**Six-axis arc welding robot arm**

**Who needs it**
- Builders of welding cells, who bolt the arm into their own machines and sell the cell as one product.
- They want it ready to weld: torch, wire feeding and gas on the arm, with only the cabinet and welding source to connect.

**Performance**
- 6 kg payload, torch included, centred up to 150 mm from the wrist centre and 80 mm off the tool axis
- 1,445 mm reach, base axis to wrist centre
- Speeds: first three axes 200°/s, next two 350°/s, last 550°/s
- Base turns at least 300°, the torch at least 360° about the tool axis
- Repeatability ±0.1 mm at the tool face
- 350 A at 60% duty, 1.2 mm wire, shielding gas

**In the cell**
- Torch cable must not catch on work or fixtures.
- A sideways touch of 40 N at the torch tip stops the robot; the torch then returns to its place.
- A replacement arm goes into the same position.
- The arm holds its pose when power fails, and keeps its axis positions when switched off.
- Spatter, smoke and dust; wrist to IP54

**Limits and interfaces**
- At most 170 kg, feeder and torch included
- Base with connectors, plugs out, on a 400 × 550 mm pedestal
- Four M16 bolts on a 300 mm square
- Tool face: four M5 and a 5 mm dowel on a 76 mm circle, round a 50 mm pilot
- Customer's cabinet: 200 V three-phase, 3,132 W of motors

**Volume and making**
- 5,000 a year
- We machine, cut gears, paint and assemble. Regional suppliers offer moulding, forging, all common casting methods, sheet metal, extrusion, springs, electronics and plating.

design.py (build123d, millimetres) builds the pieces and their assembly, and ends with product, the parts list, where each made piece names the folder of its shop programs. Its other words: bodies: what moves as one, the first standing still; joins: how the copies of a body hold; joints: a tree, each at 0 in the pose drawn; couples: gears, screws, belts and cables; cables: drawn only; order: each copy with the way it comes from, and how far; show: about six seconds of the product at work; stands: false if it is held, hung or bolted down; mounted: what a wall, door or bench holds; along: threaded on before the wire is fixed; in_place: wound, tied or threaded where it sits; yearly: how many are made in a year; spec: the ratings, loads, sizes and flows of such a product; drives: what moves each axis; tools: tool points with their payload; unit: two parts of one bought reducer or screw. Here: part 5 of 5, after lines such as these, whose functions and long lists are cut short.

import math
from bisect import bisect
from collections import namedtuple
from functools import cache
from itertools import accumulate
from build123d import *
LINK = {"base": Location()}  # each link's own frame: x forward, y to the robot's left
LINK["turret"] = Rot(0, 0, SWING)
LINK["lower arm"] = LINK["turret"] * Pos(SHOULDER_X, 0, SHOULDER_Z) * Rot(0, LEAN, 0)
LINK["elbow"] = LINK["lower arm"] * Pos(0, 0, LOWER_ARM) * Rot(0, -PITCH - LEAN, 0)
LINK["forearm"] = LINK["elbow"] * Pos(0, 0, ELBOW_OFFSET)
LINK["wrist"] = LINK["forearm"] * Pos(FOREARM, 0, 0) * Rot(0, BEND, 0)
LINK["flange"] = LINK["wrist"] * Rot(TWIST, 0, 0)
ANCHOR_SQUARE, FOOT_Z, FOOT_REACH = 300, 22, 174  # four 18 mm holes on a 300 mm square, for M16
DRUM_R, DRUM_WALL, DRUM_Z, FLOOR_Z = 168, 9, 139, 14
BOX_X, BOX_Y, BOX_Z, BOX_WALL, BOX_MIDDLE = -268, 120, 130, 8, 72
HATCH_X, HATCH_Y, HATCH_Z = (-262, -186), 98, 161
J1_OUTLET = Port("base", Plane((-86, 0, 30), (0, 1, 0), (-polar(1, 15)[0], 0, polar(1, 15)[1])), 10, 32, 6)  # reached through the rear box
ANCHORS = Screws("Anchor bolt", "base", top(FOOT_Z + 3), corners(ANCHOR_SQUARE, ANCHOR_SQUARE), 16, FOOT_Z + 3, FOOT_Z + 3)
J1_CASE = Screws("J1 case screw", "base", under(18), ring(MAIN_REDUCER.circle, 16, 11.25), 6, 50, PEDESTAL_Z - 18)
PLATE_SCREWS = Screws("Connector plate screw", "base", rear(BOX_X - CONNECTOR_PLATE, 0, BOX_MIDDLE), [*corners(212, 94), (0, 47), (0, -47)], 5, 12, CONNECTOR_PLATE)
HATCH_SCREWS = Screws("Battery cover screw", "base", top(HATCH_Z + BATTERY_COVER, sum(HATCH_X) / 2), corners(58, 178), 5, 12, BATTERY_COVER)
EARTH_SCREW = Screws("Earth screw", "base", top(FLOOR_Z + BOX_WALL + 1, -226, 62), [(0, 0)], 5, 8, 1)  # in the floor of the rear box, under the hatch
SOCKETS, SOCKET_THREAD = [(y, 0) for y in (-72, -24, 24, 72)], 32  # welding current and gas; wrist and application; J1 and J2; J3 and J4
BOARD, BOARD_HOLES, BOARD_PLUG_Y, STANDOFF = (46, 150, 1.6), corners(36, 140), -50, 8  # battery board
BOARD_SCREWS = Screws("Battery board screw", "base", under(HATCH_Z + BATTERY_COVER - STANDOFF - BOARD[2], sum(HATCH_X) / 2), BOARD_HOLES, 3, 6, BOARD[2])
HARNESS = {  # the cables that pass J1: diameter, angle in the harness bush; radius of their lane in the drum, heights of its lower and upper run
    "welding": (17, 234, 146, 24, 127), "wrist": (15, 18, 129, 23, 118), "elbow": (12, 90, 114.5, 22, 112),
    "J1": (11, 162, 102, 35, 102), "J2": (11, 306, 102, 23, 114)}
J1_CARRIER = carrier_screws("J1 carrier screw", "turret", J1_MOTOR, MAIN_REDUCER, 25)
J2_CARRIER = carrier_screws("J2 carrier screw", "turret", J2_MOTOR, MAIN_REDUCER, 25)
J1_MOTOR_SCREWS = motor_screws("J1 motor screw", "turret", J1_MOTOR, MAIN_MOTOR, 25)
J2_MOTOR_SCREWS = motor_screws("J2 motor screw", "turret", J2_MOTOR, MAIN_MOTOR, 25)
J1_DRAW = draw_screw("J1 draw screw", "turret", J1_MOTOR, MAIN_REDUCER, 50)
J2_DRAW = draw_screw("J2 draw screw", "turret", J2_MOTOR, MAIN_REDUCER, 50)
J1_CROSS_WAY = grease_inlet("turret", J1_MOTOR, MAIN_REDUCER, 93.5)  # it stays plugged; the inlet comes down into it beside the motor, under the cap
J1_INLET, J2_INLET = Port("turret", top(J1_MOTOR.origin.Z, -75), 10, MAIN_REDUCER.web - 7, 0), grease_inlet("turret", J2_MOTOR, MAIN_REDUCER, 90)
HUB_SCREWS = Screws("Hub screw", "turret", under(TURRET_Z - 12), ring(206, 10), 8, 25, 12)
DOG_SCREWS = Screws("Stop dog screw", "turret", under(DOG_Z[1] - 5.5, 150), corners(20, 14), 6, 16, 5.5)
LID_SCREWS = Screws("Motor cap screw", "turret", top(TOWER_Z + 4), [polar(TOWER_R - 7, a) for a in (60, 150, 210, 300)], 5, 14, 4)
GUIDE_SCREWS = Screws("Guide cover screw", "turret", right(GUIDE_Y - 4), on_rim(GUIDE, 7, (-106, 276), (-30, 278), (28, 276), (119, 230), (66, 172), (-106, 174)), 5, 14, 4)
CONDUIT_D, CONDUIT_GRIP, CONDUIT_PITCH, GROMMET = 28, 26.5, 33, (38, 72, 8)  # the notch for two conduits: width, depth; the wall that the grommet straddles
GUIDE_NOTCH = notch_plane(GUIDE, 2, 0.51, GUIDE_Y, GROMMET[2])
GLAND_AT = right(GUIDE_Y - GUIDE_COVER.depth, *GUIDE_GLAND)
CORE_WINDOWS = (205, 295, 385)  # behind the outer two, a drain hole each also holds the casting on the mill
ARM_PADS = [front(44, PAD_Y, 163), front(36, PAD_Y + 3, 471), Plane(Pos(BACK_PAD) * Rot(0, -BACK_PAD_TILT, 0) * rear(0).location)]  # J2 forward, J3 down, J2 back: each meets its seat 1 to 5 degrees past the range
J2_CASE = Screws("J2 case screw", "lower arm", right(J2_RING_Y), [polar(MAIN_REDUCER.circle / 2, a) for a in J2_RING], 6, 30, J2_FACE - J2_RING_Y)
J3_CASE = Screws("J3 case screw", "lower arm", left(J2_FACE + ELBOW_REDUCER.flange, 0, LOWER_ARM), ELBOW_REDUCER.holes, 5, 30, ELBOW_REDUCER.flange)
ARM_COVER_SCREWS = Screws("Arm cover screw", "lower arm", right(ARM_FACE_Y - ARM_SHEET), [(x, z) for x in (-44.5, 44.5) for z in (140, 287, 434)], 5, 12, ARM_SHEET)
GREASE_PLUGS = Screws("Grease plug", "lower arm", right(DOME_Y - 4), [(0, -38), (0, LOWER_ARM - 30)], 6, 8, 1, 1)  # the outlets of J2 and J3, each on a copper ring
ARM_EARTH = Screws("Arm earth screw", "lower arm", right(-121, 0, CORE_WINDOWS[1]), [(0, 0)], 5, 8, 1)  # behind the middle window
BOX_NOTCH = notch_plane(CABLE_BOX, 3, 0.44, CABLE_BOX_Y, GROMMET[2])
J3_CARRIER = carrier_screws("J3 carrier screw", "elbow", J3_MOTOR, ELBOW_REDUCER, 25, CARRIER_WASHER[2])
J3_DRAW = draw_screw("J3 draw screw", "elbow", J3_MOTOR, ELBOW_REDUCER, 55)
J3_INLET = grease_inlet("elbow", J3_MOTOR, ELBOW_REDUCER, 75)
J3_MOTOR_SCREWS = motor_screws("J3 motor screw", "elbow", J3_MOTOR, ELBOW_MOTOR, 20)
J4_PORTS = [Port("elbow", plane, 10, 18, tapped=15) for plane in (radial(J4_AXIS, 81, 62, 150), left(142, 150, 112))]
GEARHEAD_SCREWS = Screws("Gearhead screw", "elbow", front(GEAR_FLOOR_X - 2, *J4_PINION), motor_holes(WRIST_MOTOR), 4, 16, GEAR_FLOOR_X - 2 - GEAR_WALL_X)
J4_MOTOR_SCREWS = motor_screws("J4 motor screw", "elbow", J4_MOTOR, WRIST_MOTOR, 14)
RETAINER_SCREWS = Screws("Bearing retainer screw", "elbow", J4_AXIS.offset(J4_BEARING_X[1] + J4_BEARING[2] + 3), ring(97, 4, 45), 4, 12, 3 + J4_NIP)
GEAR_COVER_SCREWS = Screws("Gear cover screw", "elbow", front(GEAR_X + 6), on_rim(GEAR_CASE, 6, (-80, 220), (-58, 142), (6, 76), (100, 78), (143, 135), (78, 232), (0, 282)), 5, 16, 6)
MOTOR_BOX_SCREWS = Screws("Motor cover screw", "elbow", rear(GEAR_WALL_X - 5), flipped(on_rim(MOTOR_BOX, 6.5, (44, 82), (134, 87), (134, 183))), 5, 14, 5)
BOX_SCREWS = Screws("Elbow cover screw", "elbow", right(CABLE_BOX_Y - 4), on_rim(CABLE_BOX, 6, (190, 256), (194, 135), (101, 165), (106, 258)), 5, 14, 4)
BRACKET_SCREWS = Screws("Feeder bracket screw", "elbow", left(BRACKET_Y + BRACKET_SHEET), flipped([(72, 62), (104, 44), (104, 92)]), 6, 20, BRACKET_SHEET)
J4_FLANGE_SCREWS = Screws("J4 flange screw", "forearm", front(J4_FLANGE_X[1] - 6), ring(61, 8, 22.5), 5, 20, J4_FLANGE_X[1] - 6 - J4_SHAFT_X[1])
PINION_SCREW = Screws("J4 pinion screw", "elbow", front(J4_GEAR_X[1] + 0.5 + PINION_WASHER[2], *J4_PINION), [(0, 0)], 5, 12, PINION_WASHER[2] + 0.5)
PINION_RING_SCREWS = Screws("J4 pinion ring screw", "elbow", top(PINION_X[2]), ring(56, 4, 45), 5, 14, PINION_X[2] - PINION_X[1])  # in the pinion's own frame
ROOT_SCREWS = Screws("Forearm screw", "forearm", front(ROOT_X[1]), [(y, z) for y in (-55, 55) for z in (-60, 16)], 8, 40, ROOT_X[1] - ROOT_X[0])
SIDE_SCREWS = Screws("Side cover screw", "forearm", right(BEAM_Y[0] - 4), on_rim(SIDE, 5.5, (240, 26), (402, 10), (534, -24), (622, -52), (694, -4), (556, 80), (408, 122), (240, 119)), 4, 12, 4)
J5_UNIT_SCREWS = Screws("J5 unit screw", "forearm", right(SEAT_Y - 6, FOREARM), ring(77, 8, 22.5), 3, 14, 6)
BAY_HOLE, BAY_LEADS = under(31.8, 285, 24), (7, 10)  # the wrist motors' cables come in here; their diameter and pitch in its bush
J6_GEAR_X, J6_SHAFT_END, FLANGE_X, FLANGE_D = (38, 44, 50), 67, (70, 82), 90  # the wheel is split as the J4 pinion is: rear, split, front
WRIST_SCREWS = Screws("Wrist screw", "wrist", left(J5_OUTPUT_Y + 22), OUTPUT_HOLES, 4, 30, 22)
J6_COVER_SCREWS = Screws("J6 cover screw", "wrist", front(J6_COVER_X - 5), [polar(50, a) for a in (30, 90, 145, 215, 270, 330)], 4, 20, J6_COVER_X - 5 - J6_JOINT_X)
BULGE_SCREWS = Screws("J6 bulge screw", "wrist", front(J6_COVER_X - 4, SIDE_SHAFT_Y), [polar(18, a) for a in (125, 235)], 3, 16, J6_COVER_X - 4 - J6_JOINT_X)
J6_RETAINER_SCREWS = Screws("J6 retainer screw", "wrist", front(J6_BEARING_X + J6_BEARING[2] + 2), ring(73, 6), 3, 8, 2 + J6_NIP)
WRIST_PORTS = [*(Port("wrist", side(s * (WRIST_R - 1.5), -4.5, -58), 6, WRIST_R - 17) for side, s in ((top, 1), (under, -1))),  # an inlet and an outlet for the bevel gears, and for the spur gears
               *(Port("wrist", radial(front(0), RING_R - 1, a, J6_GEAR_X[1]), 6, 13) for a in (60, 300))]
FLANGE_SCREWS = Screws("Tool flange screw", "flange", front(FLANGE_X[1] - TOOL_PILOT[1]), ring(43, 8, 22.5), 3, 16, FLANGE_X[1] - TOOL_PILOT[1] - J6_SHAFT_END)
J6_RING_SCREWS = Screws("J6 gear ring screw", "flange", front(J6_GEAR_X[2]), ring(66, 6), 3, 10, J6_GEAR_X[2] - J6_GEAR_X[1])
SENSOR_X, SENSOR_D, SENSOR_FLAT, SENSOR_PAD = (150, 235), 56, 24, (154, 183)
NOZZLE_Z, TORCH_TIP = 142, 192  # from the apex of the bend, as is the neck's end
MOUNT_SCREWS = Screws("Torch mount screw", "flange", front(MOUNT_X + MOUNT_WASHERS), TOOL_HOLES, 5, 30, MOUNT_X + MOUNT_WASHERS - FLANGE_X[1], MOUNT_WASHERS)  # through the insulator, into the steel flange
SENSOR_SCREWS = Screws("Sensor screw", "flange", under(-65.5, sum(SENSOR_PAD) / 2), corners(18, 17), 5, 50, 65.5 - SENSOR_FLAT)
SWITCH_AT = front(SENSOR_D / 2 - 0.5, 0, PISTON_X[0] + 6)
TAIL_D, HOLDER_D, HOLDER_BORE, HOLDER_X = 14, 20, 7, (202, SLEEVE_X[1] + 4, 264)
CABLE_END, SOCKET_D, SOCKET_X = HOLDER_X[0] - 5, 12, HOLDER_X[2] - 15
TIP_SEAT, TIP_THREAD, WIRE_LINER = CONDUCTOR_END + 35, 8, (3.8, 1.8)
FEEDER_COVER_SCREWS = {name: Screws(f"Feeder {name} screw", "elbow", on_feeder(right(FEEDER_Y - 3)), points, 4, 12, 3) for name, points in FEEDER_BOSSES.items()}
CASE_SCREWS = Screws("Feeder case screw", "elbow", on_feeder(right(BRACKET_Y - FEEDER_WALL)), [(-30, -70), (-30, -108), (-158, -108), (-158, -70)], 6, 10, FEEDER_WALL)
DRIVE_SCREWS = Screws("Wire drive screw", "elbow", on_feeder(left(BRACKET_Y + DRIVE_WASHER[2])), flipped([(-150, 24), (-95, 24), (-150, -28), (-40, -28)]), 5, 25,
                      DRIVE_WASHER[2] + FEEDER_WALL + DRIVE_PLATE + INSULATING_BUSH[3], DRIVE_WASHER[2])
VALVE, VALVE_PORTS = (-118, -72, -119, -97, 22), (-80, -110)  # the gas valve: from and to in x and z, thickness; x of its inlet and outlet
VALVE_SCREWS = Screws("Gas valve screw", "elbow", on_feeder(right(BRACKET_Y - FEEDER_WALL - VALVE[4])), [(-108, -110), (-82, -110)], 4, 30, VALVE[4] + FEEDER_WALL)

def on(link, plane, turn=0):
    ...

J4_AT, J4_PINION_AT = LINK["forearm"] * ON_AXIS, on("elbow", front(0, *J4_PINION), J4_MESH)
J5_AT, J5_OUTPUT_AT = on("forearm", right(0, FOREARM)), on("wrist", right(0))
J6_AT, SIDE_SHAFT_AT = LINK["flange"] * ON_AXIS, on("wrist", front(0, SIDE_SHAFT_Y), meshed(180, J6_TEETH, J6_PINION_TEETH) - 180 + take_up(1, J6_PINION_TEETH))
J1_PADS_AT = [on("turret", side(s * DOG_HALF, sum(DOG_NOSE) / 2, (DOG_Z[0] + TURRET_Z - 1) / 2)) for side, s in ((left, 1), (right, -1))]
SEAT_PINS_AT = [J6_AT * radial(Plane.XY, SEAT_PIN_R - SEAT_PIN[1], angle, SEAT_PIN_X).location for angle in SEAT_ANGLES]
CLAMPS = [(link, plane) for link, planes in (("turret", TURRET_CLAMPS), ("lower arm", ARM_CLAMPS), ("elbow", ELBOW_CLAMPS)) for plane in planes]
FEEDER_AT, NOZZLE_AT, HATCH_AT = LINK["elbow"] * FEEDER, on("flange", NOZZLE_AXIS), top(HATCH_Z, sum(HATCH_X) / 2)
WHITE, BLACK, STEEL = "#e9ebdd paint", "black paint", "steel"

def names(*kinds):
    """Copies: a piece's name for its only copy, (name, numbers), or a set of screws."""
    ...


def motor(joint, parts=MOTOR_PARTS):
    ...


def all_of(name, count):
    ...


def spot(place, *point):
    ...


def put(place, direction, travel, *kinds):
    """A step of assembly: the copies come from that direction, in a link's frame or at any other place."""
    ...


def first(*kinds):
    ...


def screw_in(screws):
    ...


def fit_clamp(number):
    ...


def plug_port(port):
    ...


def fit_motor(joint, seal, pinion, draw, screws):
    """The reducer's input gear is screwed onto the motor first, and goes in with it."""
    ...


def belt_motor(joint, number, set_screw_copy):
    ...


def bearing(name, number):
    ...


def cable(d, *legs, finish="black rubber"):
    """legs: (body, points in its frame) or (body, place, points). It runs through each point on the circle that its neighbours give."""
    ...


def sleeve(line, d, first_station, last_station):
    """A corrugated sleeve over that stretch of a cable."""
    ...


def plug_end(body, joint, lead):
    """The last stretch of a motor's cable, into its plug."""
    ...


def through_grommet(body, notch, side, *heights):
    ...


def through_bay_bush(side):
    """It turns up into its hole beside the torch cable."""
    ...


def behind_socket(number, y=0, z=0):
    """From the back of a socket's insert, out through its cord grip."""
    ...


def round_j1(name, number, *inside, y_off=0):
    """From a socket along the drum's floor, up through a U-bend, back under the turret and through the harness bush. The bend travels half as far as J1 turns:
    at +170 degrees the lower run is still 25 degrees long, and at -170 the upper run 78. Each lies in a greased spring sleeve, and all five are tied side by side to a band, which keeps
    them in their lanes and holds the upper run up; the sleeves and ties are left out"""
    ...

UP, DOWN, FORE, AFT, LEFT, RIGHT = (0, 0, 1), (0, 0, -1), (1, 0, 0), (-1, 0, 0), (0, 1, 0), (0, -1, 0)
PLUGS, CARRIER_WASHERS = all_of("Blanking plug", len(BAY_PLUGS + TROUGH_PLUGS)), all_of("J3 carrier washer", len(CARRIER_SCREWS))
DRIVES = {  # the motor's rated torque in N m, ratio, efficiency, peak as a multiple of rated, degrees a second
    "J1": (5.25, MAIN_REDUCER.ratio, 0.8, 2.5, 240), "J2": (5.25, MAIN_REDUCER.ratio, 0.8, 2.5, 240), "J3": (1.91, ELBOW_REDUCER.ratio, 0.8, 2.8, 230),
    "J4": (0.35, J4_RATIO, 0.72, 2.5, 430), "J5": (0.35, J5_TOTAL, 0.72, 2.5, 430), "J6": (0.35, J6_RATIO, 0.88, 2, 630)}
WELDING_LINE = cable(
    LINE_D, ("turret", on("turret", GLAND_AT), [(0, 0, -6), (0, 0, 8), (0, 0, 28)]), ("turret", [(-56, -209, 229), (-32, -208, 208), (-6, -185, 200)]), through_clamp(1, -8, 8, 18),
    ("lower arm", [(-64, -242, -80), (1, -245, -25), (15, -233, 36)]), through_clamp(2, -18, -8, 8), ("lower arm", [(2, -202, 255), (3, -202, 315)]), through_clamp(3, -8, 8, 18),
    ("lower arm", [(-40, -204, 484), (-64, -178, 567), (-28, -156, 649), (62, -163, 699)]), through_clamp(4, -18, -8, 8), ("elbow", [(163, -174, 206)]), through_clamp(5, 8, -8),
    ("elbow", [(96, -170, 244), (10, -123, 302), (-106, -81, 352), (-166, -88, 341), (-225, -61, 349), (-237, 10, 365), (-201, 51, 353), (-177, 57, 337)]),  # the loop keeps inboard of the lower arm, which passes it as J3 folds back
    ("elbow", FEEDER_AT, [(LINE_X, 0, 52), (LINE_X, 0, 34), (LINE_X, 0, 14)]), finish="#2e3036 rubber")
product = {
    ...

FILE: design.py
    "drives": [{"joint": j, "by": names(*motor(j, ("stator", "rotor"))), "rated": round(torque * ratio * share), "peak": round(torque * ratio * share * peak), "speed": speed, "brake": True, **({"with": "J5"} if j == "J6" else {})}
               for j, (torque, ratio, share, peak, speed) in DRIVES.items()],
    "tools": [{"on": "Tool flange-1", "at": spot(LINK["flange"], FLANGE_X[1], 0, 0), "payload_kg": 6}],
    # Supply, all from the controller's cabinet and the welding source, through the four sockets of the base:
    #   socket 1: welding current, 350 A at 60% duty (50 mm2), and shielding gas: welding line, power clamp of the wire drive (the gas through its valve), torch cable, holder, neck plug, conductor, contact tip; it returns through the work
    #   motor rail, 3 x 200 V AC from six servo amplifiers, fused in the cabinet: J1 and J2 9 A (23 A peak, 1.5 mm2) on socket 3; J3 4 A (12 A, 0.75 mm2) and J4 on socket 4; J5 and J6 on socket 2; J4 to J6 1 A (3 A, 0.3 mm2)
    #     J1 and J2 give 0.58 N m/A, which is 170 V at the 4800 rpm of 240 degrees a second. Above their rated speed the amplifiers hold all motors to their power, so the top speeds are for the rated payload, not for the peak torque
    #   brake rail, 24 V DC 3 A from the brake relays: J1 and J2 0.8 A, J3 0.4 A, J4 to J6 0.3 A
    #   encoder rail, 5 V DC 1 A and six serial inputs of the amplifiers; 3.4 V from the battery board, one 3.6 V cell to each of sockets 2 to 4, keeps their count
    #   feeder rail, 24 V DC 4 A from the feed control box, for the wire drive and the gas valve: with the drive's encoder and the collision switch they use the 24 application cores (0.2 mm2) of socket 2, first conduit and control lead
    #   collision switch, 24 V DC 10 mA, held closed, to the controller's stop input; its lead runs through the feeder and beside the torch cable
    #   earth: from socket 4 to its own screw in the base, through the second conduit to one in the lower arm, and in each motor's cable to that motor's frame
    #   The emergency stop of the pendant and the cabinet opens the motor rail and drops all six brakes.
    # A motor has 14 cores: phases and earth, and pairs of 0.2 mm2 for brake, protector, encoder supply, data and battery. Sockets 3 and 4 take 28 each, and socket 2 takes 52.
    "cables": [
        cable(HARNESS["wrist"][0], *round_j1("wrist", 1, (-49, -100, 191), (-22, -112, 206), (12, -118, 210)), through_grommet("turret", GUIDE_NOTCH, -1, -32, -10)),
        cable(HARNESS["elbow"][0], *round_j1("elbow", 3, (-42, -96, 202), (16, -92, 206)), through_grommet("turret", GUIDE_NOTCH, 1, -32, -10)),
        # The conduits slide under the arm cover, and have the length for the longest stretch of J2 and J3 together
        *(cable(CONDUIT_D, through_grommet("turret", GUIDE_NOTCH, -side, -9, 9),
                ("lower arm", [(-52 + 7 * side, -149 - 15 * side, -67 - 5 * side), (15 + 9 * side, -171 - 12 * side, -30 - 6 * side), (12 + 14 * side, -168 - 6 * side, 54), (17 * side, -166, 150), (17 * side, -165.5, 200), (17 * side, -165, 290), (17 * side, -165, 432),
                               (8 + 14 * side, -157 - 7 * side, 520), (32 + 9 * side, -142 - 12 * side, 585 - 3 * side), (79 + 3 * side, -122 - 16 * side, 656 - 2 * side)]),
                through_grommet("elbow", BOX_NOTCH, -side, 9, -9)) for side in (-1, 1)),
        cable(HARNESS["welding"][0], *round_j1("welding", 0, (-82, -103, 212)), ("turret", on("turret", GLAND_AT), [(0, 0, -14), (0, 0, -6)])),  # from the gland on it has a sleeve
        WELDING_LINE, sleeve(WELDING_LINE, 25, 8, 12), sleeve(WELDING_LINE, 25, 19, 24),
        cable(24, ("elbow", FEEDER_AT, [(-16, 0, 0), (6, 0, 0)]), ("elbow", [(64, 0, 197)]), ("forearm", [(150, 0, -3), (250, 0, -3), (350, 0, 6), (460, 0, 44), (560, 0, 68), (622, 0, 42)]),
              ("wrist", [(22, 0, 0)]), ("flange", [(70, 0, 0), (SENSOR_X[0], 0, 0), (CABLE_END, 0, 0)])),
        cable(WIRE_LINER[0], ("flange", [(CABLE_END, 0, 0), (SOCKET_X, 0, 0)]), finish=STEEL),  # the end of the torch cable's own liner, which starts at the drive's rolls
        cable(HARNESS["J1"][0], *round_j1("J1", 2, (-78, -90, 184), (-54, -81, 187), (-28, -76, 178), (-7, -73, 185), y_off=-6), plug_end("turret", "J1", 3)),
        cable(HARNESS["J2"][0], *round_j1("J2", 2, (-48, -111, 187), (0, -102, 183), (56, -90, 205), (90, -50, 226), (108, 0, 236), (134, 16, 260), (147, 24, 294), (148, 42, 308), (148, 56, 308), (150, 72, 315), (158, 84, 350), y_off=6), plug_end("turret", "J2", 3)),
        cable(10, through_grommet("elbow", BOX_NOTCH, 1, -9, -22), ("elbow", [(134, -96, 160), (112, -95, 165), (94, -94, 165), (52, -60, 156), (0, -6, 144), (-26, 40, 120), (-20, 52, 76)]), plug_end("elbow", "J3", 16)),
        cable(7, through_grommet("elbow", BOX_NOTCH, 1, -9, -22), ("elbow", [(136, -98, 166), (112, -97, 175), (94, -96, 175), (68, -66, 152), (66, -20, 134), (84, 14, 135), (96, 34, 135), (96, 43, 135), (90, 51, 135), (76, 52.5, 135)]), plug_end("elbow", "J4", 12)),
        *(cable(BAY_LEADS[0], through_grommet("elbow", BOX_NOTCH, -1, -9, -30), ("elbow", [(140, -112, 190), (114, -96 + y / 2, 220), (94, -96 + y / 2, 220), (48, -70 + y, 219), (34, -24 + y, 218), (64, y, 216)]),
                ("forearm", [(150, y, 16), (240, 11 + y / 2, 11 - y / 4)]), through_bay_bush(math.copysign(1, y)), ("forearm", way_in), plug_end("forearm", j, 6))
          for j, y, way_in in (("J5", 8, [(290, 25, 57), (304, 13, 62), (323, -20, 49), (325, -72, 47), (325, -84.5, 59.5)]), ("J6", -8, [(281, 15, 57), (270, 3, 62), (257, -20, 54), (255.5, -72, 47), (255.5, -84, 60)]))),
        cable(9, through_grommet("elbow", BOX_NOTCH, -1, -9, -30), ("elbow", [(138, -108, 186), (114, -96, 212.5), (94, -96, 212.5), (50, -78, 196), (10, -40, 160), (-22, -6, 128)]),
              ("elbow", FEEDER_AT, [(6, 2, -79), (-8, 2, -79), (-62, 4, -64)])),  # the control lead
        cable(4, through_grommet("elbow", BOX_NOTCH, -1, -9, -30), ("elbow", [(140, -116, 198), (114, -96, 226), (94, -96, 226), (-13, -60, 230), (-64, -60, 241), (-102, -60, 219), (-100, -60, 181), (-62, -52, 146), (-26, -24, 128)]),
              ("elbow", FEEDER_AT, [(6, -5, -74), (-8, -5, -74), (-62, 2, -58)])),  # the collision switch's pair, which is plugged in the feeder to the lead that follows

        cable(3, ("elbow", FEEDER_AT, [(-62, 6, -58), (-8, 2, -70.5), (6, 2, -70.5)]), ("elbow", [(0, 12, 160), (64, 16, 194)]), ("forearm", [(150, 16, -6), (250, 16, -6), (350, 14, 4), (460, 14, 44), (560, 14, 68), (622, 14, 42)]),
              ("wrist", [(22, 14, 0)]), ("flange", [(70, 14, 0), (106, 15, 0), (134, 32, 0), (182, 50, 0), (SWITCH_AT.origin.Z, SWITCH_AT.origin.X + 10, 0)])),
        cable(3, ("lower arm", [(17, -166, 170), (10, -156, 196), (4, -140, 211), (0, -127, 232), (0, -122.6, 260), (0, -122.6, CORE_WINDOWS[1] - 17)]), finish="#9bb52a rubber"),
        cable(6, ("elbow", FEEDER_AT, [(-38, -8, 2), (-38, -13, -2), (-40, -15, -14), (-45, -13, -30), (-58, -7, -52), (VALVE_PORTS[0] + 2, 1, -78), (VALVE_PORTS[0], 2, VALVE[3] + 6)])),  # gas, from the power clamp to the valve
        cable(6, ("elbow", FEEDER_AT, [(VALVE_PORTS[1], 2, VALVE[3] + 6), (VALVE_PORTS[1] + 3, 2, -72), (-86, 3, -48), (-50, 2, -44), (-29, 0, -30), (-28, 1, -14)])),  # and on to the torch cable
        cable(3, ("elbow", FEEDER_AT, [(-68, 10, -72), (-62, 5, -78), (-46, 5, -92), (-42, 7, -104), (VALVE[1] + 20, 8, -108)])),
        cable(4, ("base", [*behind_socket(3, z=-8.5), (-228, 62, 56), (-224, 34, 46), (-226, 28, 30), (-226, 45, FLOOR_Z + BOX_WALL + 2.6)]), finish="#9bb52a rubber"),
        *(cable(3, ("base", [*behind_socket(k, z=8.5), (-230, SOCKETS[k][0], 92), (-226, (SOCKETS[k][0] - BOARD_PLUG_Y) / 2, 120), (sum(HATCH_X) / 2, -BOARD_PLUG_Y, 148)])) for k in (1, 2, 3))],
    "order": [
        first("Base"), plug_port(J1_OUTLET), put("base", UP, 160, "Main reducer case", "Main reducer carrier"), screw_in(J1_CASE),
        put("base", UP, 160, all_of("Anchor washer", 4)), put("base", UP, 200, ANCHORS),
        {"group": "turret", "steps": [
            first("Turret"), put("turret", DOWN, 30, "Harness bush"), put("turret", DOWN, 20, "Hub dowel"), put("turret", DOWN, 30, "Hub"), screw_in(HUB_SCREWS), plug_port(J1_CROSS_WAY), plug_port(J1_INLET),
            put("turret", DOWN, 20, "Stop dog"), screw_in(DOG_SCREWS), *(put(at, UP, 10, ("J1 stop pad", k)) for k, at in enumerate(J1_PADS_AT, 1))]},
        put("turret", UP, 100, "@turret"), screw_in(J1_CARRIER), *fit_motor("J1", ("Main motor seal", 1), ("Main reducer pinion", 1), J1_DRAW, J1_MOTOR_SCREWS),
        put("turret", RIGHT, 80, ("Main reducer case", 2), ("Main reducer carrier", 2)), screw_in(J2_CARRIER), put("turret", LEFT, 20, "Cable bush"), plug_port(J2_INLET),
        *fit_motor("J2", ("Main motor seal", 2), ("Main reducer pinion", 2), J2_DRAW, J2_MOTOR_SCREWS),
        put("turret", RIGHT, 80, "Lower arm"), screw_in(J2_CASE), put("lower arm", RIGHT, 20, ("Sealing ring", 1, 2)), screw_in(GREASE_PLUGS),
        *(put(on("lower arm", pad), UP, 20, ("Stop pad", k)) for k, pad in enumerate(ARM_PADS, 1)), put("lower arm", RIGHT, 80, ("Earth terminal", 2)), put("lower arm", RIGHT, 80, ARM_EARTH),
        put("lower arm", LEFT, 60, "Elbow reducer case", "Elbow reducer carrier"), screw_in(J3_CASE),
        {"group": "elbow housing", "steps": [first("Elbow housing"), put("elbow", RIGHT, 20, ("J3 carrier dowel", 1, 2))]},
        put("elbow", LEFT, 220, "@elbow housing"), put("elbow", LEFT, 30, CARRIER_WASHERS), screw_in(J3_CARRIER), put("elbow", AFT, 20, ("Edge bush", 1, 2)), *map(plug_port, (J3_INLET, *J4_PORTS)),
        *fit_motor("J3", "Elbow motor seal", "Elbow reducer pinion", J3_DRAW, J3_MOTOR_SCREWS), put("elbow", LEFT, 180, "Feeder bracket"), screw_in(BRACKET_SCREWS),

        put("elbow", AFT, 60, "Gearhead housing", "Gearhead output", "Gearhead input"), screw_in(GEARHEAD_SCREWS), put("elbow", AFT, 60, *motor("J4")), screw_in(J4_MOTOR_SCREWS),
        put("elbow", FORE, 110, *bearing("J4 bearing", 1)), put("elbow", FORE, 110, "Outer spacer"), put("elbow", FORE, 110, "Inner spacer"), put("elbow", FORE, 70, *bearing("J4 bearing", 2)), put("elbow", FORE, 60, "Bearing retainer"), screw_in(RETAINER_SCREWS),
        {"group": "J4 shaft", "steps": [first("J4 shaft"), put(J4_AT, FORE, 20, "J4 key"), put(J4_AT, DOWN, 110, "J4 gear")]},
        put("elbow", FORE, 130, "@J4 shaft"), put("elbow", AFT, 40, "J4 locknut"), put("elbow", AFT, 30, "J4 rear seal"), put("elbow", FORE, 50, "J4 pinion"), put("elbow", FORE, 30, "J4 pinion ring"),
        put("elbow", FORE, 30, PINION_RING_SCREWS), put("elbow", FORE, 20, "J4 pinion washer"), screw_in(PINION_SCREW),
        put("elbow", FORE, 20, ("Gear cover dowel", 1, 2)), put("elbow", FORE, 60, "Gear cover"), screw_in(GEAR_COVER_SCREWS), put("elbow", FORE, 40, "J4 seal"),
        put("forearm", FORE, 20, "J4 flange dowel"), put("forearm", FORE, 30, "J4 flange"), screw_in(J4_FLANGE_SCREWS), put("forearm", FORE, 20, ("Forearm dowel", 1, 2)),
        {"group": "motor cover", "steps": [first("Motor cover"), put("elbow", RIGHT, 12, "Lead bush")]}, put("elbow", AFT, 150, "@motor cover"), screw_in(MOTOR_BOX_SCREWS),

        {"group": "J5 unit", "steps": [
            first("J5 unit housing", "J5 unit output", "J5 wave generator"), put(J5_AT, DOWN, 20, *bearing("Input bearing", 1)), put(J5_AT, DOWN, 10, ("Shim", 1)),
            put(J5_AT, DOWN, 80, "J6 input shaft"), put(J5_AT, UP, 30, *bearing("Small bearing", 1)),
            put(J5_AT, DOWN, 30, "Bevel pinion"), put(J5_OUTPUT_AT, FORE, 40, "Bevel pinion pin"), put(J5_AT, UP, 40, "J5 pulley"), put(J5_AT, FORE, 40, ("Set screw M3x6", 2)),
            put(J5_AT, UP, 30, "J6 pulley"), put(J5_OUTPUT_AT, FORE, 40, ("Set screw M3x6", 3))]},
        {"group": "wrist", "steps": [
            first("Wrist housing"), put("wrist", FORE, 40, "J6 seal"), *map(plug_port, WRIST_PORTS),
            {"group": "side shaft", "steps": [first("Side shaft"), put("wrist", AFT, 40, *bearing("Side bearing", 1)), put("wrist", FORE, 20, *bearing("Small bearing", 2)), put("wrist", AFT, 20, ("Shim", 2))]},
            put("wrist", RIGHT, 60, "Bevel wheel"), put("wrist", FORE, 60, "@side shaft"), put(SIDE_SHAFT_AT, FORE, 40, "Bevel wheel screw"),
            put("wrist", FORE, 50, "J6 shaft"), put("wrist", FORE, 30, "J6 gear ring"), screw_in(J6_RING_SCREWS), put("wrist", FORE, 20, ("J6 cover dowel", 1, 2)),
            {"group": "J6 cover", "steps": [
                first("J6 cover"), put("wrist", FORE, 20, *bearing("J6 bearing", 1)), put("wrist", FORE, 20, "J6 retainer"), screw_in(J6_RETAINER_SCREWS)]},
            put("wrist", FORE, 40, "@J6 cover"), screw_in(J6_COVER_SCREWS), screw_in(BULGE_SCREWS),
            put("flange", FORE, 20, "Tool flange dowel"), {"group": "tool flange", "steps": [first("Tool flange"), put("flange", FORE, 20, "Tool dowel")]},
            put("flange", FORE, 20, "@tool flange"), screw_in(FLANGE_SCREWS)]},
        {"group": "forearm", "steps": [
            first("Forearm"), put("forearm", LEFT, 15, PLUGS), put("forearm", DOWN, 20, "Bay bush"), put("forearm", RIGHT, 80, "@J5 unit"), screw_in(J5_UNIT_SCREWS), put("forearm", LEFT, 40, "@wrist"), screw_in(WRIST_SCREWS),
            *belt_motor("J5", 1, ("Set screw M3x6", 1)), *belt_motor("J6", 2, ("Set screw M3x4", 1)),
            {"put": names("J5 belt", "J6 belt"), "in_place": "wound"},  # they are endless: laid on with the motors slid forward, then tensioned
            put("forearm", RIGHT, 40, "Side cover"), screw_in(SIDE_SCREWS)]},
        put("forearm", FORE, 40, "@forearm"), screw_in(ROOT_SCREWS),

        {"group": "connector plate", "steps": [first("Connector plate"), put("base", AFT, 40, "Welding socket", "Signal socket", ("Socket", 1, 2)), put("base", FORE, 40, ("Socket nut", 1, 2, 3, 4))]},
        put("base", AFT, 50, "@connector plate"), screw_in(PLATE_SCREWS), put("base", UP, HATCH_Z, "Earth terminal"), put("base", UP, HATCH_Z, EARTH_SCREW),
        {"group": "battery", "steps": [first("Battery cover"), put("base", UP, 20, ("Standoff", 1, 2, 3, 4)), put("base", DOWN, 20, "Battery board"), screw_in(BOARD_SCREWS)]},
        put("base", UP, 40, "@battery"), screw_in(HATCH_SCREWS), put("turret", UP, 30, "Motor cap"), screw_in(LID_SCREWS), put(on("turret", GUIDE_NOTCH), UP, 40, ("Grommet", 1)), put(on("elbow", BOX_NOTCH), UP, 40, ("Grommet", 2)),
        {"group": "guide cover", "steps": [first("Guide cover"), put("turret", RIGHT, 30, "Gland"), put("turret", LEFT, 30, "Gland nut")]},
        put("turret", RIGHT, 30, "@guide cover"), screw_in(GUIDE_SCREWS),
        {"group": "arm cover", "steps": [first("Arm cover"), put("lower arm", LEFT, 20, all_of("Clinch nut", 4)), put("lower arm", LEFT, 20, "Cover liner")]},
        put("lower arm", RIGHT, 30, "@arm cover"), screw_in(ARM_COVER_SCREWS), put("elbow", RIGHT, 30, "Elbow cover"), screw_in(BOX_SCREWS), *(step for n in range(1, len(CLAMPS) + 1) for step in fit_clamp(n)),

        {"group": "feeder", "steps": [
            first("Feeder case"), put(FEEDER_AT, RIGHT, 160, "Wire drive"), put(FEEDER_AT, RIGHT, 40, all_of("Wire drive bush", 4)), put(FEEDER_AT, LEFT, 20, all_of("Wire drive washer", 4)), screw_in(DRIVE_SCREWS),
            put(FEEDER_AT, RIGHT, 40, all_of("Wire drive nut", 4)), put(FEEDER_AT, UP, 60, "Pressure knob"), put(FEEDER_AT, AFT, 30, "Inlet guide")]},
        put("elbow", RIGHT, 120, "@feeder"), screw_in(CASE_SCREWS), put("elbow", RIGHT, 50, "Gas valve"), screw_in(VALVE_SCREWS),
        put("elbow", RIGHT, 20, "Feeder lid", "Feeder door"), *map(screw_in, FEEDER_COVER_SCREWS.values()),

        put("flange", FORE, 30, "Insulator"), {"group": "torch mount", "steps": [first("Torch mount"), put("flange", AFT, 20, "Torch mount dowel")]}, put("flange", FORE, 20, "@torch mount"),
        *(put("flange", FORE, 20, all_of(f"Torch mount {part}", 4)) for part in ("bush", "washer")), screw_in(MOUNT_SCREWS),
        {"group": "plunger", "steps": [
            first("Sensor plunger"), *(put(at, UP, 15, ("Seat pin", k)) for k, at in enumerate(SEAT_PINS_AT, 1)), put(J6_AT, UP, 90, "Holder sleeve"), put(J6_AT, UP, 100, "Torch holder"),
            put(J6_AT, DOWN, 20, "Torch cable nut"), put(J6_AT, DOWN, 30, "Torch cable boot")]},
        {"group": "seat ring", "steps": [first("Seat ring"), put(J6_AT, AFT, 15, "Guide pin")]},
        {"group": "sensor", "steps": [
            first("Sensor body"), put("flange", DOWN, 15, ("Sensor dowel", 1, 2)), put(J6_AT, UP, 60, "Sensor spring"), put(J6_AT, UP, 60, "Sensor piston"), put(J6_AT, UP, 50, "@plunger"),
            put(J6_AT, UP, 70, "@seat ring"), put(J6_AT, UP, 70, "Sensor cap"), put(J6_AT, FORE, 30, "Collision switch"), put(J6_AT, UP, 100, "Hood")]},
        put("flange", UP, 60, "@sensor"), screw_in(SENSOR_SCREWS),
        {"group": "outer tube", "steps": [
            first("Neck"), put(J6_AT, DOWN, 60, "Neck clamp"), {"group": "neck collar", "steps": [first("Neck collar"), put(J6_AT, LEFT, 15, "Neck key")]},
            put(J6_AT, DOWN, 60, "@neck collar"), put(NOZZLE_AT, UP, 20, "Neck ring")]},
        {"group": "neck", "steps": [  # both tubes are soldered before the insulation goes between them
            first("Neck conductor"), put(J6_AT, DOWN, 20, "Neck plug"), {"put": names("Neck sleeve"), "along": "Neck conductor-1"},
            {"put": names("Neck bush"), "along": "Neck sleeve-1"}, {"put": ["@outer tube"], "along": "Neck sleeve-1"}, put(J6_AT, DOWN, 20, "Neck O-ring"),
            *(put(NOZZLE_AT, UP, 80, part) for part in ("Tip holder", "Contact tip", "Nozzle insulator", "Nozzle")), {"put": names("Wire liner"), "in_place": "threaded"}]},
        put(J6_AT, UP, 50, "@neck")],
    "show": [
        {"move": {"J1": -25, "J2": 55, "J3": -20, "J4": 35, "J5": -25, "J6": -110}, "seconds": 1.5},
        {"move": {"J1": 10, "J2": 48, "J3": -24, "J4": 0, "J5": -35, "J6": 0}, "seconds": 1.5, "steady": True},
        {"move": {"J1": 45, "J2": 55, "J3": -20, "J4": -35, "J5": -25, "J6": 110}, "seconds": 1.5, "steady": True},
        {"move": {"J1": 0, "J2": 0, "J3": 0, "J4": 0, "J5": 0, "J6": 0}, "seconds": 1.5}],
    "stands": False,
    "mounted": names("Base", ANCHORS),  # the bolts go on into the floor
    "spec": {"grams": 152000, "volts": 200, "watts": 3132,
             "flows": [{"of": "argon", "bar": 2, "in": spot(J6_AT, 0, 0, HOLDER_X[0] + 28), "out": spot(NOZZLE_AT, 5.7, 0, TORCH_TIP - 20), "bore": 1.5}],
             "mates": [["Base-1", f"holes {ANCHOR_SQUARE}"], ["Tool flange-1", "PCD 76"]]}}
